People who have lost a right hand below the elbow need one that picks up, carries and lets go on the signals of two forearm muscles. We make prostheses and sell through fitting workshops, who put the hand on, take it off and service it with ordinary tools. We want a myoelectric prosthetic hand, right, adult size 7¾, with a quick-disconnect wrist.

It must keep its grip when the current stops, yet never trap its wearer. The other hand turns it at the wrist and removes it without tools, but ordinary turning must not release it. It is worn daily under a cosmetic glove, at 0 to 40 °C, and never immersed. Risks are managed to ISO 14971.

The forearm side is fixed: a 50 mm ring; a socket for a 38 mm body, with ten keys 5 mm wide and 1.5 mm high and a groove for 3 mm locking balls 5 mm above its floor; and a four-pole coaxial plug of 8 mm.

| Need | Target or limit |
|---|---|
| Volume | 800 a year |
| Cost to make | under €1,500 |
| Pinch at the fingertips | at least 80 N |
| Load carried on the fingers, arm hanging or level, no current | 12.5 kg |
| Opening, covered | at least 90 mm |
| Full opening to pinch | within 1 s |
| Life | 250,000 grips |
| Cuff to fingertips, any posture | at most 200 mm |
| Breadth | at most 90 mm |
| Mass | at most 650 g |
| Wrist turn | at least 300°, holding 0.8 N m |
| Freeing a full grip without power | at most 40 N, one finger |
| Supply | 7.2 V (6 to 8.4 V), 5 A |

---

**What the hand has to bear**

Two cases govern. A pinch loads the drive. A 12.5 kg bag pulls 123 N on the fingers, about 52 mm above their axle. With the arm level that is 123 × 0.052 = 6.4 N m on the fingers and 123 × 0.141 = 17 N m at the wrist's balls. The hand must hold both without current.

**One motor, three digits**

A motor for each digit would adapt to objects, but five gear trains do not fit €1,500 or 650 g. I drive one thumb against two fingers. The thumb stands midway between fingers 20 mm apart, so an object is held at three points. The ring and little fingers are only soft skin.

Thumb and fingers turn on fixed axles 42.5 mm apart. The motor turns the thumb's carrier, and a crossed link turns the fingers the other way. While the thumb opens 49°, the fingers open 42°. The pads' tips are then about 118 mm apart; I expect 103 mm with the skin on.

**Fitting the drive into a palm**

Motor and gearbox are 36.5 mm long. Laid across the hand they would not fit the 28 mm between the side plates, and a wider chassis would take the board's place inside the 90 mm breadth. So they stand upright in the lower palm, and a bevel pair turns the drive across. The motor's foot sinks through the base into the wrist hub, which saves length.

The stages are 36:1 in the bought gearbox, 30:12 in the bought bevels and 78:10 from cross shaft to thumb sector: 702:1 in all. At 10,500 rpm the thumb turns at 10,500 × 6 / 702 = 90°/s, and closes in 0.55 s.

The controller limits the motor to 4 A and 26 mN m, inside the 5 A supply. At 66 % efficiency the thumb gets 0.026 × 702 × 0.66 = 12 N m. In the pinch the thumb's lever is 58 mm and the fingers' 84 mm, geared by 0.63 through the link: 12 / (0.058 + 0.63 × 0.084) = 108 N. Pivot friction should leave about 95 N.

The last pair works hardest. Pinion and sector are case-hardened 16MnCr5, module 0.8, with a 25° pressure angle. I estimate 1600 MPa on the flanks, against 2200 MPa for 300,000 grips.

**Holding without current**

A self-locking worm is the simple answer, but at 35 % efficiency this motor would give 6.4 N m and under 60 N of pinch. Instead a roller lock sits above the gearbox. Its driver knocks the rollers free before it turns the cam; a load from the fingers wedges them in a hardened ring.

A full pinch brings 12 / 19.5 = 0.62 N m back to the lock. The bag never asks for more: even at the worst finger angle it puts about 8 N m on the thumb carrier.

The price is precision. The cam's flats are ground after hardening, and the ring is held only by its press fit in the aluminium housing.

**Letting go when the power is gone**

A slip clutch would drop the bag if set low, and free nobody if set high. So the thumb blade hinges on its carrier and is latched by a pawl. The pinch puts about 5.2 N m on that hinge, or 220 N on the hook 24 mm away. The pawl's tail rests against the head of a sprung pin. Pressing the pin 3 mm moves the head past the tail, and the grip itself pushes the pawl open; the thumb is then free to swing back by 50°. I expect 30 N at the button. Pushing the thumb back latches it.

For ISO 14971, a function button on the back also cuts the motor bridge's return in hardware, whatever the controller does.

**Digits, link and plates**

Fingers and thumb blade are milled from 7075-T6, 5 and 6 mm thick. If one finger takes the whole pinch, its slender outer part sees about 55 MPa. Moulded rubber pads are glued to the tips and back the skin there.

The link is 3 mm 42CrMo4 plate, laser cut and reamed. It pulls with 95 × 0.084 / 0.012 = 660 N. It is bowed, so its 7.2 mm waist lies 5.9 mm off the line of pull, which gives about 180 MPa. The level bag on fully open fingers is slightly worse: 6.9 N m / 0.0094 m = 730 N, or about 200 MPa.

The side plates are laser-cut titanium, little more than half the mass of steel. The far plate's leg is 25 mm wide and 2.5 mm thick, and takes nearly all of the level bag: 12 N m / 269 mm³ = 45 MPa. The near plate's leg can therefore be 10 mm wide.

At 800 a year, plates, shims and link are cut without tooling. Pins, bushes and the wrist's hub are turned. Only the covers, the board's box, the pads and the skin earn moulds; the covers have 1° of draft and 1.5 mm walls.

**A wrist that turns, holds and lets go**

A friction brake would drift with wear. Six ball plungers in 36 dimples hold 6 × 14 N × 12.1 mm = 1.0 N m before friction, in 10° clicks. The coaxial socket is the slip ring, so no cable limits the turn.

Twenty balls lock the hand in the forearm, backed by a sprung race. At one end of the full turn, one further click turns the race until its flutes let the balls sink, and the hand comes off without tools. A separate release button would be clearer to the user, but would need a way through cuff and glove.

**Leads and board**

The board stands in a box on the little-finger side, over a magnet in the cross shaft's end, so the controller can brake before either stop. Leads run from the wrist socket through an open slot in the base, with their plugs on. No two plugs are alike, and no lead crosses a moving joint. Supercapacitors help the gripping pulse.

**Assembly and service**

The lock is built as a cartridge and pressed into the gear housing; then come gearbox, bevel wheel and cross shaft. The digits go on the near plate, the drive is timed to them, and the far plate closes the chassis. That is screwed and dowelled to the base, and the finished wrist is screwed on below. Board and covers follow, and the skin is pulled on last, held by a ring at the cuff. For service, skin and covers come off first. Every screw takes a hex or six-lobe key; whether ordinary tools also free the pressed parts has yet to be tried. Under a small cap is a hole through which the cross shaft is driven out.

**Check against the brief**

- Volume, 800 a year: the processes chosen suit it; the hours per hand have yet to be worked out.
- Cost: not costed; parts and labour must be summed against €1,500 before release. One motor, passive outer fingers, bought gears and laser-cut plates serve it.
- Pinch: 95 N expected, to be tested. At 6 V, 4 A × 1.4 Ω = 5.6 V leaves only 0.4 V for diode, bridge and leads, so the pinch there must be worked out too.
- Carried load: missed with the arm level, as a full bag on the index finger alone can release the wrist. Drive, link, fingers and plates hold it over the whole travel: drive and fingers bear less than in a pinch, the link's 200 MPa is half the yield of even soft 42CrMo4, and the plate's 45 MPa a sixth of titanium's 275 MPa. With the arm hanging, each ball takes on average 123 N / 20 = 6 N. With the arm level, the worst ball in the wrist may lift with 90 N, which would bring an acetal cage near its yield. So the cage is of 7075-T6, about seven times as strong but dearer; to be tested.
- Opening: 103 mm expected with the skin on; to be confirmed.
- Closing: 0.55 s, or 0.65 s at 6 V, before starting and skin drag; to be tested.
- Life: to be tested, the last gear pair first.
- Length: met, about 177 mm of 200 mm with the fingers upright. Breadth: met, about 78 mm of 90 mm.
- Mass: met, 550 g of 650 g.
- Wrist: met, 360° and 1.0 N m, where 300° and 0.8 N m are asked.
- No release by ordinary turning: missed. A full bag on the index finger alone, arm level, gives 2 N m and will turn the wrist; at the end of the turn that is also enough to release the hand. That click must be blocked by a catch which the other hand presses, worth its way through cuff and glove. Its form has to be worked out: both ends of a full turn lie at the same place on the forearm, so a fixed stop there would block ordinary turning too.
- Freeing the grip: 30 N expected, to be tested.
- Supply: in use the motor is limited to 4 A, inside the 5 A; at switch-on the empty supercapacitors would take more, as 8.4 V / 5 A asks for 1.7 Ω and leads and cells have far less. So a limiter on the board holds their charging current to 0.5 A, half of what the motor leaves, and they take 1 F × 8.4 V / 0.5 A = 17 s to fill; to be tested, with the limiter's heat.
- Temperature: the lock ring's press fit is sized for a housing at 50 °C; to be tested.
- ISO 14971: the release and the cut-off are in place; the risk file is still to be written.
- Forearm fit: drawn to the sizes given; to be tried in a real coupling. The cage's rim needs the keys to end inside 35.2 mm across, which the buyer must confirm.
- Size 7¾ and glove: not shown; the skin must be tried in the buyer's glove, whose drag also counts in pinch, opening and speed.

Two more points stay open. The releasing click takes only about 0.3 N m more than an ordinary one, so users must learn its feel, and feel alone is not enough; whether ordinary turning can slip past the catch as well is to be tested. And only the skin keeps out water, so the catch's way through it must be sealed.

The model that follows has no catch yet. That holds up its release: without it a bag could drop.

design.py (build123d, millimetres) builds the pieces and their assembly, and ends with product, the parts list, where each made piece names the folder of its shop programs. Its other words: bodies: what moves as one, the first standing still; joins: how the copies of a body hold; joints: a tree, each at 0 in the pose drawn; after: joints that move first; holds_by: the pair that keeps a setting, or hand, or load; stops: copies that meet at the end of a range; loops: pins that close a linkage; couples: gears, screws, belts and cables; followers: pushed along until they touch; springs: their two ends; cables: drawn only; order: each copy with the way it comes from, and how far; show: about six seconds of the product at work; stands: false if it is held, hung or bolted down; mounted: what a wall, door or bench holds; pushed: stays until it is moved on; slings: cloth or cord fast to two bodies; bends: pressed aside as the other moves; part_of: the larger machine; limbs: a latch, tab or flap that bends as part of its piece; carries: the load of its use; yearly: how many are made in a year; spec: the ratings, loads, sizes and flows of such a product; drives: what moves each axis; tools: tool points with their payload; unit: two parts of one bought reducer or screw. Part 1 of 3:

FILE: design.py
"""Myoelectric hand, right, size 7 3/4, with quick-disconnect wrist. One motor shuts two fingers against the thumb, inside a soft shell.

z runs from the wrist to the fingertips, x from the thumb to the back of the hand, y from the index finger to the little finger.
Places in the side view are (x, z). Flat pieces are drawn in that view about their pivot, with their own z toward the index finger's side.
"""

import functools
import math

from build123d import *


# ---------------------------------------------------------------- fits
RUN = 0.04  # off a shaft that turns in its bore
PRESS = 0.02  # on a shaft or ring that is pressed in
LOCK_PRESS, LOCK_OVER = 0.045, 0.015  # H7/u6 holds the lock ring against the grip in a warm housing; its bore is ground oversize by as much as pressing it in closes it
BUSH_PRESS, BUSH_OVER = 0.04, 0.03  # a bush is reamed oversize by as much as pressing it in closes its bore
BEARING_PRESS, BEARING_SLIP = 0.004, 0.01  # k5 in a ball bearing's inner ring, which turns; H7 round its outer ring
GLUE, RETAINED = 0.1, 0.02  # play in a seat that is glued, and in one with retaining compound
END_PLAY = 0.1
LEAD_IN = 0.3
ROOT_R = 0.5  # at the foot of a lug or rim that is hardened
DRAFT = 1
M3_CLEAR, M3_RELIEF = 3.2, (2.3, 1.3)  # the relief: diameter, width

# ---------------------------------------------------------------- axes
THUMB_AXLE = (-20, 94.5)
FINGER_AXLE = (22.5, 94.5)
THUMB_PIN = (-23, 84.4)  # the link's two pins
FINGER_PIN = (16.2, 104.8)
FINGER_DOWEL = (23.1, 103.5)
BLADE_HINGE = (-28, 92.2)
STOP_POST = (-21.4, 101.1)
LATCH = (-30.2, 109)
PAWL_PIVOT = (-34.5, 119.3)
THUMB_OPENS, THUMB_SHUTS, BLADE_OPENS, LATCH_TRAVEL = 49, -6, 50, 3  # the shut stop lies past the pinch, so that skin and pads can be squeezed

# ---------------------------------------------------------------- across the hand (y)
MID_Y, PLATE_GAP, NEAR_PLATE_T = -6, 28, 2
FAR_PLATE_T = 2.5
NEAR_Y, FAR_Y = MID_Y - PLATE_GAP / 2, MID_Y + PLATE_GAP / 2  # the side plates' inner faces
NEAR_FACE, FAR_FACE = NEAR_Y - NEAR_PLATE_T, FAR_Y + FAR_PLATE_T
DRIVE_Y = -5  # the motor's axis
FINGER_T, FINGER_PITCH = 5, 20
INDEX_Y, MIDDLE_Y = MID_Y - FINGER_PITCH / 2, MID_Y + FINGER_PITCH / 2
CHEEK_Y, CHEEK_T = -13.5, 2.5  # for these, the face toward the little finger and the thickness
LINK_Y, LINK_T = -9.6, 3
BLADE_T, BLADE_ROOT_T = 6, 9
BLADE_Y = MID_Y + BLADE_T / 2  # the thumb stands midway between the fingers
SECTOR_T = 5
SECTOR_Y = BLADE_Y + END_PLAY + SECTOR_T
SHIM_T = BLADE_Y - BLADE_ROOT_T - CHEEK_Y
CARRIER_GAP = SECTOR_Y - SECTOR_T - CHEEK_Y

# ---------------------------------------------------------------- gearing
# A full pinch of 12 N m loads the last stage's flanks with 1600 MPa; both are case hardened, and bear 2200 for 300,000 grips.
MODULE, SECTOR_TEETH, PINION_TEETH, PRESSURE_ANGLE, SHIFT, BACKLASH = 0.8, 78, 10, 25, 0.35, 0.05
MESH_ANGLE = -8.5 * 360 / SECTOR_TEETH
CENTRES = MODULE * (SECTOR_TEETH + PINION_TEETH) / 2
SHAFT = (THUMB_AXLE[0] + CENTRES * math.cos(math.radians(MESH_ANGLE)), THUMB_AXLE[1] + CENTRES * math.sin(math.radians(MESH_ANGLE)))
SECTOR_ARC = (-19.5 * 360 / SECTOR_TEETH, -5.5 * 360 / SECTOR_TEETH)
SECTOR_TIP_R = MODULE * (SECTOR_TEETH / 2 + 1 - SHIFT)
RIM_R, RIM_T = 28.2, 6  # the toothed rim stands out toward the index finger's side
PINION_TIP_R = 4.95  # topped, to pass through its bearing's seat
BEVEL_MODULE, BEVEL_PINION_TEETH, BEVEL_WHEEL_TEETH, BEVEL_FACE, BEVEL_PRESSURE_ANGLE, BEVEL_SHIFT = 0.8, 12, 30, 4, 20, 0.3
GEARBOX_RATIO = 36
SHUT_STOP_R, SHUT_STOP_ANGLE, STOP_DOWEL_L, CRADLE_D = 23, -27, 10, 4.5  # a dowel in the sector lands in a cradle on the gear housing

# ---------------------------------------------------------------- chassis
AXLE_D, AXLE_SPIGOT_D, AXLE_SPIGOT_L, AXLE_THREAD_L = 6, 5, 1.8, 8
BUSH_D, BUSH_FLANGE_D, PIN_D, PIVOT_PIN_L = 8, 10, 4, 18
PIVOT_SEAT_D = PIN_D - RUN - PRESS  # a 5/32 inch reamer, 0.03 under
LOBE_R, PLATE_BREAK = 6, 0.2
PLATE_TILT, HOUSING_SCREW_R, DOWEL_OFFSET, DOWEL_D, SPRING_PIN_L, CAP_SCREW_R, DRIFT_HOLE_D = 2.5, 8.8, 5, 2, 6, 8.4, 7.5
NEAR_FOOT_SCREWS, FAR_FOOT_SCREWS = [(-3, 26), (13.2, 26)], [(-5, 32), (16, 32)]
FOOT_DOWELS, FOOT_DOWEL_D = [(-6, 25), (16, 25)], 3  # in the far plate
BOX_SCREWS = [(-2.5, 91), (20.5, 87.5)]
BASE_TOP = 22
# The side plate's outline runs round these circles (x, z, radius); a negative radius is a hollow.
PLATE_OUTLINE = [(15.3, BASE_TOP + 1, 1), (36.3, 48, -20), (13.6, 72, 10), (45.4, 82, -20), (*FINGER_AXLE, LOBE_R), (2, 122.9, -29), (*THUMB_AXLE, LOBE_R),
                 (-35, 73.2, -20), (-12.3, 73.3, 2), (1, 50.5, -5), (1, 35, -5), (-4.5, 28, 2), (-5.5, BASE_TOP + 1, 1)]
# The far plate's broad leg takes most of a load across the wrist
FAR_PLATE_OUTLINE = [(18.4, BASE_TOP + 1, 1), (39.4, 52, -20), *PLATE_OUTLINE[2:-4], (-16, 53, -10), (-16, 44, -10), (-6.5, 33, 3), (-8.5, BASE_TOP + 1, 1)]
CAP_W, CAP_SPAN, CAP_T, CAP_NOTCH = 9.2, (-12.5, 11.5), 2, (1.4, 2)  # both upper corners are notched
CAP_SCREW_RELIEF = (4, 0.8)  # in the gear housing, under the screws' tips

# ---------------------------------------------------------------- digits; outlines are corners (x, z, radius)
EDGE_BREAK, SLOT_W, SLOT_DEPTH, VENT_D, TANG_STEP, TANG_R = 0.7, 2, 0.5, 1, 1.7, 1.6
FINGER_TANG = ((-16.5, 159.5), 176, 7.8, 11.5)  # middle of the shoulder, heading, width at the shoulder, length
THUMB_TANG = ((-37.8, 144.7), 80, 8.7, 9.5)
FINGER_BACK = [(28.8, 88.2, 6), (28.8, 100.3, 10), (17.6, 140.2, 5), (-9.6, 163.2, 6)]
FINGER_FRONT = [(-13.8, 155.4, 2), (6.6, 136.8, 3), (9.4, 119.4, 10), (8.8, 109.2, 3), (16.2, 88.2, 6)]
# Shallow slots in the digits' sides: middle (x, z), length, angle.
FINGER_SLOTS = [(-11, 159, 5.4, 55), (-6.9, 155.7, 6, 52), (-2.9, 152.2, 6.1, 48), (0.8, 148.9, 6.5, 39), (4.4, 145.7, 6.9, 33), (8.4, 142.2, 7.4, 24),
                (12, 137.9, 8, 14), (13.4, 133, 8, 9), (14.7, 128.2, 9, 3), (15.9, 123.1, 10.2, -6), (17.2, 117.5, 11.8, -15)]
FINGER_VENT, THUMB_VENT = (-15.2, 159.5), (-39.1, 142.7)
NUT_POCKET_AF, NUT_POCKET_DEPTH, NUT_POCKET_R = 5.75, 2.4, 0.8
BLADE_FRONT = [(-24.15, 88.35, 3.8), (-24.15, 94, 3), (-23.42, 98, 3), (-23.42, 114.5, 6), (-28.9, 123.2, 20), (-31.6, 134.3, 30)]
BLADE_BACK = [(-42.6, 133.7, 30), (-40.1, 121.7, 40), (-32.2, 88.35, 1)]
THUMB_SLOTS = [(-37.6, 139.9, 6.6, 19), (-37, 135.5, 7.6, 21), (-36.3, 131.1, 8.4, 24), (-35.4, 126.7, 9.2, 26), (-34.3, 122.5, 9.4, 28), (-32.9, 118.5, 9.8, 30)]
FAR_THUMB_SLOTS = THUMB_SLOTS[:4]  # on that side the pawl lies in place of the last two
BLADE_STEP, CHAMFER_RUN_OUT = ((-31.6, 115.6), 30), 5  # where the root thins to the blade in a cove: a point and an angle
SCALLOP, SCALLOP_DEPTH = (-37.6, 112), 0.9  # it takes off the step's corner at the thumb's back
CHEEK_OUTLINE = [(-22, 76, 6), (-15.5, 83, 6), (-13, 100, 4), (-22.5, 104.9, 5), (-36.2, 101.2, 5), (-30.5, 81, 8)]
CHEEK_SINKS = [(BLADE_HINGE, 5.2), (STOP_POST, 4)]
SHIM_OUTLINE = [(*BLADE_HINGE, 3.8), (*THUMB_AXLE, -3.5), (*STOP_POST, 3.1), (-30, 97.6, 5), (-31.6, 89.8, 1)]
SECTOR_FRONT = [(3.6, 88.6, 3), (-4, 90.6, 6), (-14, 102.5, 6), (-21, 106.5, 3)]
SECTOR_BACK = [(-35, 103.4, 4), (-29.3, 82.5, 15), (-22, 73.6, 10)]
LINK_STOP = [(8, 94.3, 3), (14.3, 92.6, -3.5)]  # a nose and a hollow that meet the finger axle when the hand is open
LINK_WAIST = [(-1.2, 70.9, -12.8), (-9.1, 97.8, -8)]  # hollows that pass the bevel wheel and the thumb axle
LINK_OUTLINE = [(*THUMB_PIN, 4.8), (-21, 84, 6.3), (-18, 89.8, 12), LINK_WAIST[0], *LINK_STOP, (*FINGER_PIN, 4.6), (24, 84.5, 26), LINK_WAIST[1]]
SPACER_D, POST_SPIGOT_D = 8, 3
JOURNAL_D, JOURNAL_SEAT, SPACER_SPIGOT_D, LINK_SCREW_L = 6, 1.6, 5.7, 25
FINGER_PAD, THUMB_PAD = (10.5, 15.5), (12.5, 13.5)  # diameter, length

# ---------------------------------------------------------------- thumb release
# A pawl on the blade hooks over a tooth on the sector's horn, and its tail lies against the release pin's head, which so bears a quarter of the hook's load
LATCH_HEAD_D, LATCH_HEAD_L, LATCH_HEAD_CHAMFER, LATCH_SLOT, HEAD_WAY_W = 8, 2.4, 0.5, (1.5, 0.9), 8.6
HORN_TOP, HORN_W, HORN_H, HORN_FLANK, HORN_SHOULDER_X = (-28.75, 116.7), 2.3, 2, 8, -23.8
HOOK_DEPTH, HOOK_PLAY, HEEL_DEPTH, PAWL_THROAT, PAWL_PLAY = 1.1, 0.05, 1.6, 0.9, 0.4
PAWL_TAIL = [(-36.3, 107.6, 0.8), (-34.17, 107.6, 0.5), (-34.3, 112.4, 2)]
PAWL_NOSE = [(-26.7, HORN_TOP[1] - HOOK_DEPTH, 0.5), (-24.7, 117, 0.8), (-26.5, 120.8, 3), (-38.7, 123.9, 3.5)]
PAWL_T, PAWL_OPENS, PAWL_SEAT, PAWL_HEAD, PAWL_RING = 2.5, 10.9, 4, (6.5, 1), (4, 1, 0.85)  # the O-ring: bore, cord, and the gap that it is squeezed in
BUTTON_D, BUTTON_T, BUTTON_HUB_D, BUTTON_Y = 11.5, 2.5, 6.5, -21
SPRING_POCKET_D, SPRING_POCKET_DEPTH = 11, 2.5
SPRING_SEAT_Y = BLADE_Y - BLADE_ROOT_T + SPRING_POCKET_DEPTH
LATCH_SHOULDER_Y = SPRING_SEAT_Y - LATCH_TRAVEL
LATCH_THREAD_L = 6.5
RELEASE_SPRING = dict(wire=0.7, outer=10.5, active_coils=3, free_length=15, fitted_length=SPRING_SEAT_Y - BUTTON_Y - BUTTON_T)

# ---------------------------------------------------------------- drive
MOTOR_D, MOTOR_L, GEARBOX_D, GEARBOX_L, GEARBOX_Z, GEARBOX_SEAT = 22, 24, 24, 12.5, 49.8, 1.5
MOTOR_Z = GEARBOX_Z - GEARBOX_L - MOTOR_L
GEARBOX_SCREW_R, GEARBOX_SCREW_L, GEARBOX_SCREW_Z = 10, 16, 61.8
HOUSING_W, HOUSING_TOP, HOUSING_R, NEAR_WALL, FAR_WALL = 25, 81, 3, 6.3, 5.5
HOUSING_FRONT, HOUSING_BACK = SHAFT[0] - HOUSING_W / 2, SHAFT[0] + HOUSING_W / 2
FORK_FLOOR, FORK_STEP, WHEEL_SLOT_W, WHEEL_SLOT_Z = 67, (2.5, 1.3), 6, 59.5  # the step, so wide and deep, lets the sector's teeth pass
NEEDLE_BEARING, PINION_BEARING = (6, 10, 6), (8, 14, 4)  # bore, outside, width: HK0606, MR148
THRUST_RING = (6.1, 9.9, 0.5)
PINION_SEAT_Z, PINION_ROOM_D, NOSE_Z, NOSE_D, NOSE_BUSH_D = 59.6, 12.4, 64.5, 3, 4
SHAFT_NECK_D, PINION_W, SHAFT_TAIL_Y, MAGNET = 6.4, RIM_T + 2 * END_PLAY, 12.3, (4, 2, 1)  # the magnet: diameter, length, depth of its seat
WHEEL_BORE, PINION_BORE = (8, 3), (4, 1.6)  # diameter, and the flat's distance from the axis
WHEEL_FACE, WHEEL_BACK, WHEEL_END, WHEEL_HUB_D = 4.2, 7, 8.5, 12  # from the apex of the bevel pair
BEVEL_PINION_BACK = SHAFT[1] - PINION_SEAT_Z
HEX_AF, OUTPUT_HEX_L = 4, 2
LOCK_Z, LOCK_BORE, LOCK_D = 52.2, 13, 16
LOCK_RING_SPAN = (GEARBOX_Z + END_PLAY, PINION_SEAT_Z - PINION_BEARING[2])
ROLLER_D, ROLLER_L, ROLLER_SPREAD, WEDGE_ANGLE, LOCK_PAIRS = 2, 3, 28, 7.3, 3
LOBES = [360 * k / LOCK_PAIRS for k in range(LOCK_PAIRS)]
ROLLER_R = (LOCK_BORE - ROLLER_D) / 2 - 0.005
CAM_FLAT, FLAT_ANGLE = ROLLER_R * math.cos(math.radians(WEDGE_ANGLE)) - ROLLER_D / 2, ROLLER_SPREAD - WEDGE_ANGLE
CAM_LOBE, CAM_ROOT_R, CAM_RIB, CAM_HUB_D, SPRING_HOLE_D = 35, 3.3, (6.2, 1.6), 5.8, 1.7  # the rib: reach, width
CLAW_FACE, DRIVER_D, DRIVER_T = [(3.6, 16), (9, 21.6)], 12.6, 2.2  # the face runs through two points (radius, angle)
LOCK_SPRING = dict(wire=0.2, outer=1.6, active_coils=7, free_length=4.6, fitted_length=round(2 * ROLLER_R * math.sin(math.radians(ROLLER_SPREAD)) - ROLLER_D, 2))

# ---------------------------------------------------------------- wrist: the quick-disconnect coupling for a 50 mm forearm ring
WRIST_D, BASE_Z, BASE_COLLAR_D, BASE_COLLAR_Z, BASE_SKIRT, BASE_ROOM = 50, 14.5, 55.6, 19.5, 1, (36, 19)
SADDLE_TOP, SADDLE_FRONT, MOTOR_ROOM_D = 35, -9.5, 24.4  # the motor passes through
SADDLE_OUTLINE = [(SADDLE_FRONT, FAR_Y), (SADDLE_FRONT, -15), (-5.5, NEAR_Y), (16, NEAR_Y), (16, -18), (HOUSING_BACK, -10), (HOUSING_BACK, FAR_Y)]
LEAD_SLOT_W, LEAD_SLOT_X = 8, -11.5  # open to the motor's room, so that leads go through with their plugs on
HUB_FLANGE_D, HUB_FLANGE_Z, HUB_BAND_D, HUB_TUBE_D, HUB_SCREW_R, HUB_SCREWS, HUB_HOLES, HUB_HOLE_D = 48, 12, 35.6, 20, 21.6, 6, 3, 2
HUB_ROOM, MOTOR_POCKET = (18, 9), (23, 12.9)  # diameter, floor
BALLS, BALL_D, BALL_R, BALL_Z, BALL_PHASE, BALL_PLAY = 20, 3, 18.1, 5, 13, 0.1
CAGE_D, CAGE_H, CAGE_BORE, CAGE_MOUTH = 38, 6.8, 34, 36
CROWN_D, CROWN_H, CROWN_TEETH, CROWN_TOOTH_H, CROWN_GAP = 35.2, 3, 10, 1.5, 5
CAGE_KEY_W, CAGE_KEY_R, CAGE_PLAY = 3, 15.8, 0.1  # a key of the cage lies in a notch in the floor of each tooth gap
CROWN_BOSS_D, CROWN_BOSS_H, CROWN_RECESS_D, CROWN_RECESS_H = 21.6, 6.9, 24, 2.3  # the recess lets the snap ring spread over the hub
DETENTS, DETENT_R, PLUNGER, PLUNGER_BALL_D = 6, 12.1, (4, 6), 2.5  # ball plungers in dimples hold the hand's turn with 1.3 N m
DETENT_RING_D, DETENT_RING_T, DIMPLES, DIMPLE_D, DIMPLE_HOLE_D, TABS, TAB_W, TAB_PLAY = 29.4, 1, 36, 1.9, 1, 3, 3, 0.1
# The race behind the balls has a flute for each to sink into, and springs hold it on its locked stop through the hand's whole turn. One more click, which takes 1.6 N m,
# brings the flutes to the balls and holds them there while the hand is off the arm. As soon as the hand is turned back out of that click, the springs lock it again
RACE_D, RACE_BORE, RACE_MOUTH, RACE_PLAY, BALL_SINK, FLUTE_D, CORNER_R = 33.7, 30, 30.2, 0.2, 0.6, 4, 0.8
CLICK, OVERRUN = 360 / DIMPLES, 0.5  # each stop lies so far past its click
WRIST_RANGE = (-180 - OVERRUN, 180 - OVERRUN)
RACE_TURN, RACE_STOP = CLICK + OVERRUN, CLICK + 2 * OVERRUN  # to the flutes, and to the stop behind them
RACE_SPRING_R, LUG_SEAT, POST_SEAT = 12.25, -4.8, 5.9  # each spring lies on a chord, from a lug of the race to a post of the crown
RACE_SPRING = dict(wire=0.5, outer=2.8, active_coils=12, free_length=12.3, fitted_length=round(POST_SEAT - LUG_SEAT, 1))  # the four give 0.3 N m locked, and 0.7 released
LUG_BACK, POST_BACK, STOP_LUG_ARC = -33, 38, 14  # degrees; the backs lie on each other while the wrist is locked
# The hub turns the race's drive lug through a key that floats in a pocket, so that the two take nothing from the full turn
DRIVE_LUG_AT, DRIVE_LUG_ARC, DRIVE_LUG_H = BALL_PHASE - RACE_TURN - 2 * 360 / BALLS, 20, 2
KEY_R, KEY_W, KEY_H, KEY_ARC, KEY_PLAY, LUG_WAY_W = 15.9, 2, 5, 20, 0.2, 2.3
KEY_AT, KEY_FLOAT = DRIVE_LUG_AT - WRIST_RANGE[0], (DRIVE_LUG_ARC + KEY_ARC) / 2
CIRCLIP = (19.2, 22.7, 1.2)  # snap ring SW 20: groove, outside, thickness
WRIST_RING_D, WRIST_RING_BORE, WRIST_RING_H, WRIST_LUG = 39.2, HUB_BAND_D - 0.08, 2.5, (5, 21)
SOCKET_D, SOCKET_L, SOCKET_FLANGE, SOCKET_BORE = 14, 11, (17, 1.2), 8

# ---------------------------------------------------------------- covers and electronics
COVER_TOP, COVER_WALL, COVER_SPLIT, COVER_WAIST, COVER_TAPER, COVER_GAP = 61.7, 1.5, 6, 38, 3.5, 0.3
COVER_FAR_Y, COVER_PALM_X, COVER_CORNERS = 26, (-13, -20), (12, 12, 10, 14)
COVER_BOSS_D, COVER_RECESS_D = 7, 4.4
PALM_SCREWS = [(-17.6, 58), (-11.5, 26)]  # (y, z)
PALM_SLOPE = [(-5.5, COVER_TOP), (5, 53.5)]  # the palm cover's rim falls away toward the near plate
BACK_SCREWS, PLUG_NOTCH_Z = [(5, 56.5), (5.3, 28.5)], 50
GEAR_COVER_SCREWS = [(-17.4, 65.5), (5, 65.5)]
COMB, PALM_COMB, BACK_COMB = (11.5, 3), (10, 46), (-15, 40.5)  # a notched slot in either cover: length and width, and where (y, z)
SWITCH_Z, SWITCH_D, SWITCH_L, SWITCH_CAP, SWITCH_TRAVEL, SWITCH_SEAT_L, ROOF_L = 73.5, 9, 8, (7, 2.5), 0.4, 5.5, 8
BOARD_X, BOARD_Z, BOARD_T, BOARD_Y = 9, 65.6, 1.6, 16.5
BOARD_OUTLINE = [(-16.5, 0, 1), (19.5, 0, 1), (19.5, 23, 6), (10, 39, 4), (-16.5, 39, 9)]
BOX_WALL, BOX_PLAY, BOX_FLOOR_Y, BOX_TOP_Y, BOX_SEAT_Y, BOX_BOSS_D, SENSOR_WINDOW_D = 1.2, 0.5, 12.9, 25.5, 20.5, 5, 8
DIODE_PLACE, DIODE_WINDOW = (16.6, 18.1), (4.4, 6.4)  # the inlet's diodes lie on both sides of the board
# Side-entry sockets: pitch, depth, height, width beyond an end pin, and how far the plug stands out
NANO_FIT, JST_PH = (2.5, 8.46, 4.7, 1.72, 7), (2, 7.6, 4.8, 1.95, 2)
PLUG_LATCH = (2.5, 1.2)  # on the Nano-Fit plugs: width, height
SOCKET_PEG = (1.7, 3.2)  # holes for the Nano-Fit sockets' pegs: diameter, distance from the edge
# Along the board's lower edge: kind, ways and place. No two take the same plug
SOCKETS = {"wrist": (NANO_FIT, 4, 13.2), "motor": (NANO_FIT, 2, 3.7), "store": (NANO_FIT, 3, -4.6), "button": (JST_PH, 2, -12.9)}
CELL_D, CELL_L, CELL_PLACE = 8, 20, (6.5, 36)

# ---------------------------------------------------------------- shell
SEAM_Z, SEAM_R = 21, 30.2
SHELL_WALL, WEB_WALL, TIP_WALL, TIPS_FROM_Z = 2, 3.1, 1.5, 150
LIP_D, LIP_Z, RING_Z, RING_H, RING_BORE, RING_D = 62, 13, 16.5, 1.5, 53, 59.4
PINCH_TILT, PINCH_LEVEL = 50, 76.15  # the plane in which thumb and fingers meet; the shell is drawn with that plane level
# The lower palm, by rows: a height, and how far it has swelled from the round cuff to the heel on the palm's side and on the back.
PALM_ROWS = [(32, 0.07, 0.06), (44, 0.3, 0.24), (56, 0.72, 0.52)]
# Above that, points (x, y, z) round the hand, from the index finger's side over the back.
HEEL = [(12.5, -30, 68), (26, -26.5, 68), (33, -16.5, 68), (34.5, -6, 68), (35, 4, 68), (33.5, 14, 68), (31.5, 23.5, 68), (26.5, 31.5, 68), (18.5, 37, 68), (10, 41, 68), (1, 43, 68),
        (-8, 41, 68), (-16, 37, 68), (-23, 31, 68), (-28, 24, 68), (-33, 17.5, 68), (-37.5, 9.5, 68), (-38.5, 0.5, 68), (-37, -11, 68), (-30, -21, 68), (-18, -27, 68), (-3, -30, 68)]
THENAR = [(14, -30, 81), (29.5, -28, 81), (36.5, -18, 81), (37.5, -7, 81), (38, 4, 81), (36, 14, 81), (33.5, 24, 81), (28.5, 33, 80), (21, 40, 80), (13, 45, 79), (3, 47, 79),
          (-7, 45, 79), (-14, 39, 80), (-19, 31, 81), (-22, 24, 82), (-25.5, 19, 84), (-34.5, 13, 82), (-40, 3, 81), (-40, -10, 81), (-34, -22, 81), (-20, -28, 82), (-3, -29, 84)]
FORK = [(15, -30, 94), (31.5, -28, 94), (38, -19, 94), (39.5, -7, 94), (39, 4, 94), (37, 14, 94), (34, 24, 93), (29, 33, 92), (23, 41, 91), (15, 46, 90), (5, 48, 90),
        (-4, 46, 90), (-10, 39, 91), (-12, 31, 93), (-13, 24, 95), (-14, 17, 99), (-28, 14, 95), (-38, 3, 94), (-41, -10, 94), (-36, -23, 94), (-22, -28.5, 95), (-4, -27, 99)]
THUMB_WEB = [(-10, 7, 106), (-8, -6, 106.5), (-7, -18, 106)]
KNUCKLES = [(17, -29, 105), (30, -27, 105), (36.5, -18, 106), (37, -6, 106), (37, 4, 106), (34, 14, 106), (32, 23, 105), (27, 32, 104), (21, 40, 101), (13, 45, 100),
            (4, 47.5, 99), (-4, 45, 99), (-8, 39, 100), (-7, 31, 103), (-6, 23, 105), (-4, 14, 108), (-1, 4, 109), (1, -6, 110), (4, -17, 109), (7, -25, 106)]
FINGER_ROOTS = [(17.5, -28.5, 115), (27.5, -25.5, 116), (32, -17.5, 117), (29.5, -6, 118), (32, 4, 118), (27, 14, 118), (26, 23, 117), (19, 32, 114), (15, 39, 112), (9, 45, 110),
                (1, 47, 108), (-5, 45, 107), (-8, 39, 107), (-3, 31, 111), (-3, 23, 114), (2, 14, 116), (1, 4, 117), (5, -6, 117), (5, -17, 116), (9, -25, 115)]
FINGER_WEBS = [(16, -6, 121), (13, 14, 121), (6, 32, 115)]
# Each digit, by rows along its middle: x, y, z, half its depth, half its width; then its tip.
DIGIT_ROWS = [
    ([(15, -17, 127.5, 12, 10), (11.5, -17, 137, 11.5, 9.5), (6, -17, 144.5, 11, 9.5), (-3, -16.5, 152.5, 9.5, 9), (-12, -16.5, 158, 8.6, 8.8), (-22, -16, 160.5, 8.9, 8.8), (-30.3, -15.5, 164.3, 6.4, 7.6), (-35.8, -15, 167, 3.7, 4.8)], (-38, -15, 168)),
    ([(14, 4, 128, 13, 9.5), (9.5, 4, 138, 13, 9.5), (4.5, 4, 144.5, 12.5, 9.5), (-4, 4, 152, 10.5, 9), (-13, 4, 157.5, 9.4, 8.8), (-22, 4, 160.5, 9, 8.8), (-30.3, 4, 164.4, 6.5, 7.8), (-36, 4, 167, 3.8, 5.2)], (-38.4, 4, 168)),
    ([(9, 23.5, 125, 11.5, 8.5), (4, 23.5, 134, 11, 8.5), (-1.5, 23.5, 142, 10.5, 8.5), (-8.5, 23.5, 149, 10, 8.5), (-15.5, 23.5, 154.5, 9, 8), (-22, 23.5, 159.5, 9, 8), (-28, 23.5, 164, 8, 7.5), (-32.5, 23.5, 167, 5, 5)], (-34, 23.5, 167.5)),
    ([(-3, 40.5, 117, 9, 7), (-8, 40.5, 123, 8.5, 7), (-12.5, 40.5, 129.5, 8, 7), (-17, 40.5, 135.5, 7.5, 7), (-22.5, 40.5, 141, 7, 7), (-27, 40.5, 145.5, 6, 6), (-29.5, 40.5, 149, 4, 4)], (-31, 40.5, 150)),
]
THUMB_ROWS = ([(-29, -8.7, 108, 13.5, 17.8), (-31.7, -8.7, 117, 11.8, 16), (-33.5, -8, 125.7, 11.2, 13), (-34.9, -8, 135.7, 11.3, 12.4), (-36.3, -8, 145.7, 10.4, 11.8), (-37.8, -7.5, 153.2, 7.9, 10.2), (-38.9, -7.5, 159, 4.8, 6.2)], (-39.3, -7.5, 161.2))

ON_FLOOR = (Align.CENTER, Align.CENTER, Align.MIN)
HANGING = (Align.CENTER, Align.CENTER, Align.MAX)


# ================================================================ helpers
def polar(radius, degrees, centre=(0, 0)):
    return (centre[0] + radius * math.cos(math.radians(degrees)), centre[1] + radius * math.sin(math.radians(degrees)))


def about(point, origin):
    """A place in the side view, measured from a piece's own origin."""
    return (point[0] - origin[0], point[1] - origin[1], *point[2:])


def bearing_of(point, origin):
    return math.degrees(math.atan2(point[1] - origin[1], point[0] - origin[0]))


def near_side(point, y, turn=0):
    """At that place in the side view, with the piece's z toward the index finger's side."""
    return Pos(point[0], y, point[1]) * Rot(90, 0, 0) * Rot(0, 0, turn)


def far_side(point, y, turn=0):
    """The same, with the piece's z toward the little finger."""
    return Pos(point[0], y, point[1]) * Rot(-90, 0, 0) * Rot(0, 0, turn)


def upright(z, turn=0):
    """On the motor's axis."""
    return Pos(SHAFT[0], DRIVE_Y, z) * Rot(0, 0, turn)


def belt(circles, origin=(0, 0)):
    """The face inside a belt laid counter-clockwise round circles (x, y, radius); it passes behind those of negative radius."""
    circles = [about(c, origin) for c in circles]
    ways = [bearing_of(b, a) - math.degrees(math.asin(max(-1, min(1, (b[2] - a[2]) / math.dist(a[:2], b[:2]))))) for a, b in zip(circles, circles[1:] + circles[:1])]
    edges = []
    for k, (c, after) in enumerate(zip(circles, circles[1:] + circles[:1])):
        sweep = (ways[k] - ways[k - 1]) % 360 if c[2] > 0 else -((ways[k - 1] - ways[k]) % 360)
        if c[2]:
            edges.append(Edge.make_three_point_arc(*(polar(c[2], ways[k - 1] + sweep * f - 90, c) for f in (0, 0.5, 1))))
        edges.append(Edge.make_line(polar(c[2], ways[k] - 90, c), polar(after[2], ways[k] - 90, after)))
    return Face(Wire(edges))


def rounded(corners, origin=(0, 0)):
    """The face inside a polygon whose corners (x, y, radius) run counter-clockwise."""
    circles = []
    for before, corner, after in zip(corners[-1:] + corners, corners, corners[1:] + corners[:1]):
        turn = (bearing_of(after, corner) - bearing_of(corner, before) + 180) % 360 - 180
        radius = math.copysign(corner[2], turn)
        circles.append((*polar(radius / math.cos(math.radians(turn / 2)), bearing_of(corner, before) + turn / 2 + 90, corner), radius))
    return belt(circles, origin)


def chamfered(profile):
    """The points of a turned profile whose corners are (radius, z), or (radius, z, chamfer)."""
    points = []
    for before, corner, after in zip(profile[-1:] + profile, profile, profile[1:] + profile[:1]):
        points += [polar(corner[2], bearing_of(p, corner), corner) for p in (before, after)] if len(corner) > 2 and corner[2] else [corner[:2]]
    return points


def turned(profile):
    with BuildPart() as part:
        with BuildSketch(Plane.XZ):
            Polygon(*chamfered(profile), align=None)
        revolve(axis=Axis.Z)
    return part.part


def m3_end(shoulder, tip):
    """The corners of a threaded end with its relief."""
    return [(M3_RELIEF[0] / 2, shoulder), (M3_RELIEF[0] / 2, shoulder + M3_RELIEF[1]), (1.5, shoulder + M3_RELIEF[1]), (1.5, tip, 0.4), (0, tip)]


def tube(bore, outside, length):
    return turned([(bore / 2, 0), (outside / 2, 0), (outside / 2, length), (bore / 2, length)])


def bored(d, length, mouths=(0, 1), lead_in=LEAD_IN):
    """What a hole from z = 0 to length takes away, with a lead-in at the mouths named."""
    r = d / 2
    low = [(r + lead_in, 0), (r, lead_in)] if 0 in mouths else [(r, 0)]
    high = [(r, length - lead_in), (r + lead_in, length)] if 1 in mouths else [(r, length)]
    return turned([(0, 0), *low, *high, (0, length)])


def countersunk(d, head, length):
    """A hole from z = 0 to length with a 90 degree countersink at the top."""
    return bored(d, length, (1,), (head - d) / 2)


def tapped(d, depth, drilled, pitch):
    """A blind tapped hole that runs down from z = 0, with the drill's point."""
    core = (d - pitch) / 2
    return turned([(0, 0), (0, -drilled - 0.6 * core), (core, -drilled), (core, -depth), (d / 2, -depth), (d / 2, 0)])


def half_tooth(radius, teeth, module, shift, pressure_angle):
    """Half the angle (radians) that an involute tooth takes up at that radius."""
    pitch_r, pressure = module * teeth / 2, math.radians(pressure_angle)
    roll = math.acos(min(1, pitch_r * math.cos(pressure) / radius))
    thickness = module * (math.pi / 2 + 2 * shift * math.tan(pressure)) - BACKLASH
    return thickness / 2 / pitch_r + math.tan(pressure) - pressure - math.tan(roll) + roll


def tooth_gap(teeth, module, shift, pressure_angle=PRESSURE_ANGLE, spot=lambda r, a: polar(r, math.degrees(a))):
    """The gap between two teeth, centred on +x and open past their tips; spot lays a (radius, angle) into the drawing."""
    pitch_r = module * teeth / 2
    root, top = pitch_r + module * (shift - 1.25), pitch_r + module * (shift + 1.05)
    start = max(root, pitch_r * math.cos(math.radians(pressure_angle)))
    flank = [(r, math.pi / teeth - half_tooth(r, teeth, module, shift, pressure_angle)) for r in (start + (top - start) * f for f in (0, 0.1, 0.3, 0.6, 1))]
    left, right = ([Vector(spot(r, side * a)) for r, a in flank] for side in (1, -1))
    floor = [left[0], *(Vector(spot(root, side * flank[0][1])) for side in (1, -1) if start > root), right[0]]
    mouth = [right[-1], Vector(spot(top + 0.4 * module, 0)), left[-1]]
    return Face(Wire([Edge.make_spline(left), Edge.make_spline(right), *(Edge.make_line(a, b) for run in (floor, mouth) for a, b in zip(run, run[1:]))]))


def bevel_teeth(teeth, mate, shift, back):
    """A bevel gear's blank (corners from the toe's root to the back) and one tooth gap. The apex is at the origin, the gear below it."""
    cone, reach = math.atan2(teeth, mate), BEVEL_MODULE * math.hypot(teeth, mate) / 2
    toe, virtual_r = 1 - BEVEL_FACE / reach, reach * math.tan(cone)
    heel_tip, heel_root = ((reach * math.sin(cone) + h * math.cos(cone), h * math.sin(cone) - reach * math.cos(cone)) for h in (BEVEL_MODULE * (shift + 1), BEVEL_MODULE * (shift - 1.25)))
    blank = [(toe * heel_root[0], toe * heel_root[1]), (toe * heel_tip[0], toe * heel_tip[1]), heel_tip, (heel_tip[0], -back)]

    def section(depth):
        spot = lambda r, a: (*polar(depth * math.tan(cone + math.atan((r - virtual_r) / reach)), math.degrees(a / math.cos(cone))), -depth)
        return tooth_gap(teeth / math.cos(cone), BEVEL_MODULE, shift, BEVEL_PRESSURE_ANGLE, spot).outer_wire()

    return blank, Solid.make_loft([section(1.5), section(back)], ruled=True)


def tang(middle, heading, width, length):
    """The corners of a digit's tip, which goes into its pad."""
    right = [(-1, -width / 2, 0), (TANG_STEP - 1, TANG_STEP - width / 2, TANG_R), (length, TANG_STEP - width / 2, TANG_R)]
    return [(*polar(across, heading + 90, polar(along, heading, middle)), r) for along, across, r in right + [(a, -b, r) for a, b, r in right[::-1]]]


def slots(rows, origin):
    with BuildSketch() as sketch:
        for x, z, length, angle in rows:
            with Locations(about((x, z), origin)):
                SlotOverall(length, SLOT_W, rotation=angle)
    return sketch.sketch


def hexagon(across_flats):
    with BuildSketch() as sketch:
        RegularPolygon(across_flats / 2, 6, major_radius=False)
    return sketch.sketch


def arc_slot(centre, radius, start, sweep, width):
    with BuildSketch() as sketch:
        with BuildLine(mode=Mode.PRIVATE) as way:
            CenterArc(centre, radius, start, sweep)
        SlotArc(way.edge(), width)
    return sketch.sketch


def arc_block(radius, width, middle, sweep, corner=0):
    """A piece of a ring, with radial ends."""
    with BuildSketch() as sketch:
        Circle(radius + width / 2)
        Circle(radius - width / 2, mode=Mode.SUBTRACT)
        Polygon((0, 0), *(polar(2 * radius, middle + share * sweep) for share in (-0.5, 0, 0.5)), align=None, mode=Mode.INTERSECT)
        if corner:
            fillet(sketch.edges().filter_by(GeomType.LINE).vertices(), corner)
    return sketch.sketch


def d_section(d, flat):
    """A round with a flat toward +x."""
    with BuildSketch() as sketch:
        Circle(d / 2)
        with Locations((flat, 0)):
            Rectangle(d, d, align=(Align.MIN, Align.CENTER), mode=Mode.SUBTRACT)
    return sketch.sketch


HOUSING_SCREWS = [polar(HOUSING_SCREW_R, PLATE_TILT + a, SHAFT) for a in (0, 180)]
HOUSING_DOWELS = [polar(DOWEL_OFFSET, PLATE_TILT + 90 + a, screw) for screw, a in zip(HOUSING_SCREWS, (0, 180))]
CAP_SCREWS = [polar(CAP_SCREW_R, PLATE_TILT + a, SHAFT) for a in (90, 270)]
HUB_SCREW_PLACES = [polar(HUB_SCREW_R, 360 * k / HUB_SCREWS) for k in range(HUB_SCREWS)]
BALL_PLACES = [polar(BALL_R, BALL_PHASE + 360 * k / BALLS) for k in range(BALLS)]
GEARBOX_SCREWS = [polar(GEARBOX_SCREW_R, a) for a in (0, 180)]
STOP_DOWEL = polar(SHUT_STOP_R, SHUT_STOP_ANGLE, THUMB_AXLE)
CRADLE = polar((CRADLE_D - PIN_D) / 2, SHUT_STOP_ANGLE + THUMB_SHUTS + 90, polar(SHUT_STOP_R, SHUT_STOP_ANGLE + THUMB_SHUTS, THUMB_AXLE))


# ================================================================ shell
def shell_net():
    """The shell's surface as a net of four-sided meshes: its points, and the four corners of each mesh. The first points lie on the cuff's seam."""
    points, meshes = [], []

    def ring(spots):
        points.extend(Vector(p) for p in spots)
        return list(range(len(points) - len(spots), len(points)))

    def band(low, high):
        meshes.extend((low[k - 1], low[k], high[k], high[k - 1]) for k in range(len(low)))
        return high

    def digit(root, rows, tip, first):
        path = [*(Vector(r[:3]) for r in rows), Vector(tip)]
        ways = [(b - a).normalized() for a, b in zip(path, path[1:])]
        for k, (*_, deep, wide) in enumerate(rows):
            back = Vector(0, 1, 0).cross(ways[k] + ways[max(k - 1, 0)]).normalized()
            turns = [math.radians(first + 360 * i / len(root)) for i in range(len(root))]
            root = band(root, ring([path[k] + back * deep * math.cos(t) + Vector(0, wide * math.sin(t), 0) for t in turns]))
        end = ring([tip])[0]
        meshes.extend((root[k - 2], root[k - 1], root[k], end) for k in range(0, len(root), 2))

    def palm(z, front, back):
        for k, heel in enumerate(HEEL):
            even = 360 * k / len(HEEL) - 77
            swell = (front + back + (back - front) * math.cos(math.radians(even + 35))) / 2
            twist = (bearing_of(heel, (0, 0)) - even + 180) % 360 - 180
            yield (*polar(SEAM_R + (math.hypot(*heel[:2]) - SEAM_R) * swell, even + twist * swell), z)

    top = ring(list(palm(SEAM_Z, 0, 0)))
    for row in [*(list(palm(*r)) for r in PALM_ROWS), HEEL, THENAR, FORK]:
        top = band(top, ring(row))
    web = ring(THUMB_WEB)
    digit(web[1::-1] + top[15:] + web[2:], *THUMB_ROWS, 0)
    top = band(band(top[:16] + web + top[21:], ring(KNUCKLES)), ring(FINGER_ROOTS))
    sides = [top[0], *ring(FINGER_WEBS), top[10]]
    for k, (rows, tip) in enumerate(DIGIT_ROWS):
        digit([sides[k], *top[2 * k + 1:2 * k + 4], sides[k + 1], *top[17 - 2 * k:20 - 2 * k]], rows, tip, -90)
    return points, meshes


def patches(points, meshes, rounds):
    """A smooth subdivision surface, drawn toward the net's points in so many rounds: 4 x 4 Bezier poles for each mesh."""
    rim = len(HEEL)
    corners = [m[k:] + m[:k] for m in meshes for k in range(4)]
    around = {a: [c for c in corners if c[0] == a] for a in range(len(points))}
    handles = list(points)
    for _ in range(rounds + 1):
        inner = {}
        for a, b, c, d in corners:
            n = 4 if a < rim else len(around[a])
            inner[a, b] = (handles[a] * n + (handles[b] + handles[d]) * 2 + handles[c]) / (n + 5)
        node = [(handles[(a - 1) % rim] + handles[a] * 4 + handles[(a + 1) % rim]) / 6 if a < rim else sum((inner[c[:2]] for c in around[a]), Vector()) / len(around[a]) for a in around]
        used, handles = handles, [h + p - q for h, p, q in zip(handles, points, node)]
    beside = {(a, d): inner[a, b] for a, b, _, d in corners}

    def edge(a, b):
        return (used[a] * 2 + used[b]) / 3 if max(a, b) < rim else (inner[a, b] + beside[a, b]) / 2

    return [[[node[a], edge(a, d), edge(d, a), node[d]], [edge(a, b), inner[a, b], inner[d, a], edge(d, c)],
             [edge(b, a), inner[b, c], inner[c, d], edge(c, d)], [node[b], edge(b, c), edge(c, b), node[c]]] for a, b, c, d in meshes]


@functools.cache
def shell_poles(inside):
    """The outer surface, or the inner one, a wall's thickness under it."""
    points, meshes = shell_net()
    if not inside:
        return patches(points, meshes, 2)
    out, webs = [Vector() for _ in points], [tuple(p) in FINGER_WEBS for p in points]
    for mesh, p in zip(meshes, shell_poles(False)):
        for a, (i, j, di, dj) in zip(mesh, ((0, 0, 1, 1), (3, 0, -1, 1), (3, 3, -1, -1), (0, 3, 1, -1))):
            points[a] = p[i][j]
            out[a] += (p[i + di][j] - p[i][j]).cross(p[i][j + dj] - p[i][j]).normalized() * di * dj
    out = [Vector(n.X, n.Y * (not web), n.Z * (k >= len(HEEL))) for k, (n, web) in enumerate(zip(out, webs))]
    walls = [WEB_WALL if web else TIP_WALL if p.Z > TIPS_FROM_Z else SHELL_WALL for p, web in zip(points, webs)]
    return patches([p - n.normalized() * wall for p, n, wall in zip(points, out, walls)], meshes, 6)


@functools.cache
def shell_skin(inside):
    """The faces of that surface, and its rim at the cuff's seam."""
    skin = Shell([Face.make_bezier_surface(p) for p in shell_poles(inside)])
    return skin.faces(), Wire([e for e in skin.edges() if abs(e.center().Z - SEAM_Z) < 1e-3])


CUFF_OUTSIDE = [(LIP_D / 2, LIP_Z, 0.5), (LIP_D / 2, RING_Z, 0.4), (RING_BORE / 2, RING_Z), (RING_BORE / 2, RING_Z + RING_H), (SEAM_R + 0.2, RING_Z + RING_H), (SEAM_R + 0.2, SEAM_Z)]
CUFF_INSIDE = [(BASE_COLLAR_D / 2, SEAM_Z), (BASE_COLLAR_D / 2, BASE_COLLAR_Z), (WRIST_D / 2, BASE_COLLAR_Z), (WRIST_D / 2, LIP_Z)]


def make_shell():
    """The soft skin, with its two passive fingers. Its bead grips the base under the collar."""
    (outer, outer_rim), (inner, inner_rim) = shell_skin(False), shell_skin(True)
    with BuildPart() as part:
        with Locations(Rot(0, -PINCH_TILT, 0)):
            add(Solid(Shell([*outer, *inner, Face(outer_rim, [inner_rim])])))
            add(turned(CUFF_OUTSIDE + CUFF_INSIDE))
    return part.part


def make_retaining_ring():
    with BuildPart() as part:
        Cylinder(RING_D / 2, RING_H, align=ON_FLOOR)
        Hole(RING_BORE / 2)
    return part.part


def pad_body(diameter, length):
    """A bullet along z, with its back on z = 0."""
    r, heel, waist = diameter / 2, diameter / 6, length - 0.65 * diameter
    with BuildPart() as part:
        with BuildSketch(Plane.XZ):
            with BuildLine():
                Line((0, 0), (r - heel, 0))
                RadiusArc((r - heel, 0), (r, heel), -heel)
                Line((r, heel), (r, waist))
                EllipticalCenterArc((0, waist), r, length - waist, start_angle=0, arc_size=90)
                Line((0, length), (0, 0))
            make_face()
        revolve(axis=Axis.Z)
    return part.part


def pad_pocket(width, length, thickness):
    """Room for a tang, with its glue line."""
    with BuildPart() as part:
        with BuildSketch(Plane.XZ):
            add(rounded([(*polar(3, 270), 0), *tang((0, 0), 90, width + 0.1, length + 0.05)]))
        extrude(amount=thickness / 2 + 0.05, both=True)
    return part.part


def make_finger_pad():
    with BuildPart() as part:
        add(pad_body(*FINGER_PAD))
        add(pad_pocket(*FINGER_TANG[2:], FINGER_T), mode=Mode.SUBTRACT)
    return part.part


def make_thumb_pad():
    with BuildPart() as part:
        add(pad_body(*THUMB_PAD))
        add(pad_pocket(*THUMB_TANG[2:], BLADE_T), mode=Mode.SUBTRACT)
    return part.part


# ================================================================ fingers
def finger_outline():
    return rounded(FINGER_BACK + tang(*FINGER_TANG) + FINGER_FRONT, FINGER_AXLE)


def nut_pocket():
    with BuildSketch() as sketch:
        with Locations(about(FINGER_PIN, FINGER_AXLE)):
            RegularPolygon(NUT_POCKET_AF / 2, 6, major_radius=False, rotation=30)
        fillet(sketch.vertices(), NUT_POCKET_R)
    return sketch.sketch


FINGER_HOLES = [((0, 0), BUSH_D), (about(FINGER_DOWEL, FINGER_AXLE), PIN_D - PRESS)]


def make_finger():
    """The hexagon takes the link's nut, or the spacer's spigot; the round seat behind it the spacer's journal, or the screw's head."""
    with BuildPart() as part:
        extrude(finger_outline(), FINGER_T)
        chamfer(part.edges().group_by(Axis.Z)[0] + part.edges().group_by(Axis.Z)[-1], EDGE_BREAK)
        for z in (0, FINGER_T - SLOT_DEPTH):
            extrude(Pos(0, 0, z) * slots(FINGER_SLOTS, FINGER_AXLE), SLOT_DEPTH, mode=Mode.SUBTRACT)
        extrude(Pos(0, 0, FINGER_T) * nut_pocket(), -NUT_POCKET_DEPTH, mode=Mode.SUBTRACT)
        for place, d in FINGER_HOLES:
            with Locations(place):
                add(bored(d, FINGER_T), mode=Mode.SUBTRACT)
        with Locations(about(FINGER_PIN, FINGER_AXLE)):
            Hole(M3_CLEAR / 2)
            add(bored(JOURNAL_D, JOURNAL_SEAT, (0,), 0.2), mode=Mode.SUBTRACT)
        with Locations(about(FINGER_VENT, FINGER_AXLE)):
            Hole(VENT_D / 2)
    return part.part


def bush_profile(bore, shank, flange, flange_d=BUSH_FLANGE_D):
    """A flanged bush: the flange lies below z = 0, the shank above it."""
    inner, r = (bore + BUSH_OVER) / 2, (BUSH_D + BUSH_PRESS) / 2
    return [(inner, -flange, 0.2), (flange_d / 2, -flange, 0.2), (flange_d / 2, 0), (r, 0), (r, shank, LEAD_IN), (inner, shank, 0.2)]


FINGER_BUSH = bush_profile(AXLE_D, FINGER_T, (PLATE_GAP - FINGER_PITCH - FINGER_T) / 2 - END_PLAY)
CHEEK_BUSH = bush_profile(AXLE_D, CHEEK_T, CHEEK_Y - CHEEK_T - NEAR_Y - END_PLAY)
SECTOR_BUSH = bush_profile(AXLE_D, SECTOR_T, FAR_Y - SECTOR_Y - END_PLAY)
NEAR_LINK_BUSH = bush_profile(PIN_D, CHEEK_T, LINK_Y - LINK_T - CHEEK_Y - END_PLAY, 9.5)
FAR_LINK_BUSH = bush_profile(PIN_D, SECTOR_T, SECTOR_Y - SECTOR_T - LINK_Y - END_PLAY)  # its flange stops the released thumb


def make_finger_bush():
    with BuildPart() as part:
        add(turned(FINGER_BUSH))
    return part.part


def make_cheek_bush():
    with BuildPart() as part:
        add(turned(CHEEK_BUSH))
    return part.part

def make_sector_bush():
    with BuildPart() as part:
        add(turned(SECTOR_BUSH))
    return part.part


def make_near_link_bush():
    with BuildPart() as part:
        add(turned(NEAR_LINK_BUSH))
    return part.part


def make_far_link_bush():
    with BuildPart() as part:
        add(turned(FAR_LINK_BUSH))
    return part.part


SPACER_END = FINGER_PITCH - FINGER_T + JOURNAL_SEAT
SPACER_SHOULDER = MIDDLE_Y - FINGER_T / 2 - LINK_Y - END_PLAY
FINGER_SPACER = [(M3_CLEAR / 2, -NUT_POCKET_DEPTH, 0.2), (SPACER_SPIGOT_D / 2, -NUT_POCKET_DEPTH, 0.2), (SPACER_SPIGOT_D / 2, END_PLAY), (SPACER_D / 2, END_PLAY), (SPACER_D / 2, SPACER_SHOULDER),
                 ((JOURNAL_D - RUN) / 2, SPACER_SHOULDER), ((JOURNAL_D - RUN) / 2, SPACER_END, 0.2), (M3_CLEAR / 2, SPACER_END, 0.2)]


def make_finger_spacer():
    """Both ends are clamped on the floors of their seats in the fingers; the link turns on its journal."""
    with BuildPart() as part:
        add(turned(FINGER_SPACER))
    return part.part


def pivot_pin_profile(stock=0):
    """stock: what is left a side for grinding."""
    r = (PIN_D - RUN) / 2 + stock
    return [(0, 0), (r, 0, LEAD_IN + stock), (r, PIVOT_PIN_L, LEAD_IN + stock), (0, PIVOT_PIN_L)]


def make_pivot_pin():
    """For the link and for the blade's hinge."""
    with BuildPart() as part:
        add(turned(pivot_pin_profile()))
    return part.part


LINK_HOLES = [((0, 0), PIVOT_SEAT_D), (about(FINGER_PIN, THUMB_PIN), JOURNAL_D)]


def make_link():
    with BuildPart() as part:
        extrude(belt(LINK_OUTLINE, THUMB_PIN), LINK_T)
        for place, d in LINK_HOLES:
            with Locations(place):
                add(bored(d, LINK_T), mode=Mode.SUBTRACT)
    return part.part


# ================================================================ thumb
def blade_outline():
    return rounded(BLADE_FRONT + tang(*THUMB_TANG) + BLADE_BACK, BLADE_HINGE)


def blade_root(beyond):
    """The part of the blade's outline that lies under a line so far beyond its step."""
    point, angle = BLADE_STEP
    with BuildSketch() as sketch:
        add(blade_outline())
        with Locations(about(polar(beyond, angle + 90, point), BLADE_HINGE)):
            Rectangle(80, 60, rotation=angle, align=(Align.CENTER, Align.MAX), mode=Mode.INTERSECT)
    return sketch.sketch


COVE_R = BLADE_ROOT_T - BLADE_T


def make_thumb_blade():
    point, angle = BLADE_STEP
    with BuildPart() as part:
        extrude(blade_outline(), BLADE_T)
        chamfer(part.edges().group_by(Axis.Z)[0] + part.edges().group_by(Axis.Z)[-1], EDGE_BREAK)
        extrude(Pos(0, 0, BLADE_T) * blade_root(CHAMFER_RUN_OUT), -BLADE_T / 2)
        extrude(Pos(0, 0, BLADE_T) * blade_root(COVE_R), COVE_R)
        with Locations(Pos(*about(polar(COVE_R, angle + 90, point), BLADE_HINGE), BLADE_ROOT_T) * Rot(0, 0, angle) * Rot(0, 90, 0)):
            Cylinder(COVE_R, 40, mode=Mode.SUBTRACT)
        with Locations((*about(SCALLOP, BLADE_HINGE), BLADE_ROOT_T - SCALLOP_DEPTH + COVE_R)):
            Sphere(COVE_R, mode=Mode.SUBTRACT)
        extrude(Pos(0, 0, BLADE_T - SLOT_DEPTH) * slots(THUMB_SLOTS, BLADE_HINGE), COVE_R, mode=Mode.SUBTRACT)
        extrude(slots(FAR_THUMB_SLOTS, BLADE_HINGE), SLOT_DEPTH, mode=Mode.SUBTRACT)
        add(bored(PIN_D, BLADE_ROOT_T), mode=Mode.SUBTRACT)
        with Locations(about(LATCH, BLADE_HINGE)):
            add(bored(PIN_D, BLADE_ROOT_T, (0,)), mode=Mode.SUBTRACT)
        with Locations((*about(LATCH, BLADE_HINGE), BLADE_ROOT_T)):
            Cylinder(SPRING_POCKET_D / 2, SPRING_POCKET_DEPTH, align=HANGING, mode=Mode.SUBTRACT)
        with Locations(about(PAWL_PIVOT, BLADE_HINGE)):
            add(bored(POST_SPIGOT_D, PAWL_SEAT + 0.8, (0,), 0.2), mode=Mode.SUBTRACT)
        with Locations(about(THUMB_VENT, BLADE_HINGE)):
            Hole(VENT_D / 2)
    return part.part


CARRIER_HOLES = [((0, 0), BUSH_D), (about(THUMB_PIN, THUMB_AXLE), BUSH_D), (about(BLADE_HINGE, THUMB_AXLE), PIVOT_SEAT_D), (about(STOP_POST, THUMB_AXLE), POST_SPIGOT_D)]
SECTOR_HOLES = [*CARRIER_HOLES, (about(STOP_DOWEL, THUMB_AXLE), PIN_D - PRESS)]
SHIM_HOLES = [(about(p, BLADE_HINGE), PIN_D + 0.2) for p in (BLADE_HINGE, STOP_POST)]


def make_cheek():
    with BuildPart() as part:
        extrude(rounded(CHEEK_OUTLINE, THUMB_AXLE), CHEEK_T)
        for place, d in CARRIER_HOLES:
            with Locations(place):
                add(bored(d, CHEEK_T), mode=Mode.SUBTRACT)
        for place, mouth in CHEEK_SINKS:
            with Locations((*about(place, THUMB_AXLE), CHEEK_T)):
                Cone(0, mouth / 2, mouth / 2, align=HANGING, mode=Mode.SUBTRACT)
    return part.part


def make_thumb_shim():
    """The blade's root runs on it."""
    with BuildPart() as part:
        extrude(belt(SHIM_OUTLINE, BLADE_HINGE), SHIM_T)
        for place, d in SHIM_HOLES:
            with Locations(place):
                Hole(d / 2)
    return part.part


def on_horn(side, depth, off=0):
    """A place so far under the top of the horn's tooth, and so far off its front (side 1) or back flank."""
    return (HORN_TOP[0] + side * (HORN_W / 2 + depth * math.tan(math.radians(HORN_FLANK)) + off), HORN_TOP[1] - depth)


def sector_blank(stock=0):
    """The sector's outline before its teeth are cut, with the way that the release pin's head leaves by. stock: what is left on the horn for milling."""
    first, last = SECTOR_ARC
    wedge = [(*polar(SECTOR_TIP_R * 1.3, a, THUMB_AXLE), 0) for a in (first, (first + last) / 2, last)]
    horn = [(HORN_SHOULDER_X, HORN_TOP[1] - HORN_H + stock, 1.5), (*on_horn(1, HORN_H - stock, stock), 0.8), *((*on_horn(side, -stock, stock), 0.3) for side in (1, -1)), (*on_horn(-1, HORN_TOP[1] - LATCH[1], stock), 0)]
    with BuildSketch() as sketch:
        add(rounded([(*polar(SECTOR_TIP_R - 4, first, THUMB_AXLE), 3), *wedge, (*polar(SECTOR_TIP_R - 4, last, THUMB_AXLE), 2), *SECTOR_FRONT, *horn, *SECTOR_BACK], THUMB_AXLE))
        Circle(SECTOR_TIP_R, mode=Mode.INTERSECT)
        add(arc_slot(about(BLADE_HINGE, THUMB_AXLE), math.dist(LATCH, BLADE_HINGE), bearing_of(LATCH, BLADE_HINGE), BLADE_OPENS, HEAD_WAY_W), mode=Mode.SUBTRACT)
    return sketch.sketch


def make_sector():
    first, last = SECTOR_ARC
    gaps = round((last - first) * SECTOR_TEETH / 360) + 1
    with BuildPart() as part:
        with BuildSketch():
            add(sector_blank())
            with PolarLocations(0, gaps, first, last - first, endpoint=True):
                add(tooth_gap(SECTOR_TEETH, MODULE, -SHIFT), mode=Mode.SUBTRACT)
        extrude(amount=RIM_T)
        with BuildSketch(Plane.XZ):
            with Locations((0, SECTOR_T)):
                step = Rectangle(RIM_R, RIM_T, align=Align.MIN)
            fillet(step.vertices().group_by(Axis.X)[-1], ROOT_R)
        revolve(axis=Axis.Z, mode=Mode.SUBTRACT)
        for place, d in SECTOR_HOLES:
            with Locations(place):
                add(bored(d, SECTOR_T), mode=Mode.SUBTRACT)
    return part.part


def pawl_outline():
    fork = [(*on_horn(-1, HEEL_DEPTH, HOOK_PLAY), 0.3), (*on_horn(-1, -PAWL_THROAT, HOOK_PLAY), 0.8), (*on_horn(1, -PAWL_THROAT, HOOK_PLAY), 0.8), (*on_horn(1, HOOK_DEPTH, HOOK_PLAY), 0.3)]
    return rounded(PAWL_TAIL + fork + PAWL_NOSE, PAWL_PIVOT)


def make_pawl():
    """Once the release pin's head is pressed past its tail, the grip cams it open. It stays open on its O-ring until the horn meets its heel and shuts it, and the head clicks home."""
    with BuildPart() as part:
        extrude(pawl_outline(), PAWL_T)
        add(bored(PIN_D, PAWL_T, lead_in=0.2), mode=Mode.SUBTRACT)
    return part.part


PAWL_JOURNAL_L = PAWL_T + PAWL_RING[2]


def pawl_pin_profile(stock=0):
    spigot, journal, (head, thick) = (POST_SPIGOT_D + PRESS) / 2 + stock, (PIN_D - RUN) / 2 + stock, PAWL_HEAD
    return [(0, -PAWL_JOURNAL_L - thick), (head / 2, -PAWL_JOURNAL_L - thick, LEAD_IN), (head / 2, -PAWL_JOURNAL_L), (journal, -PAWL_JOURNAL_L), (journal, 0), (spigot, 0), (spigot, PAWL_SEAT, LEAD_IN + stock), (0, PAWL_SEAT)]


def make_pawl_pin():
    with BuildPart() as part:
        add(turned(pawl_pin_profile()))
    return part.part


POST_R = (POST_SPIGOT_D + PRESS) / 2
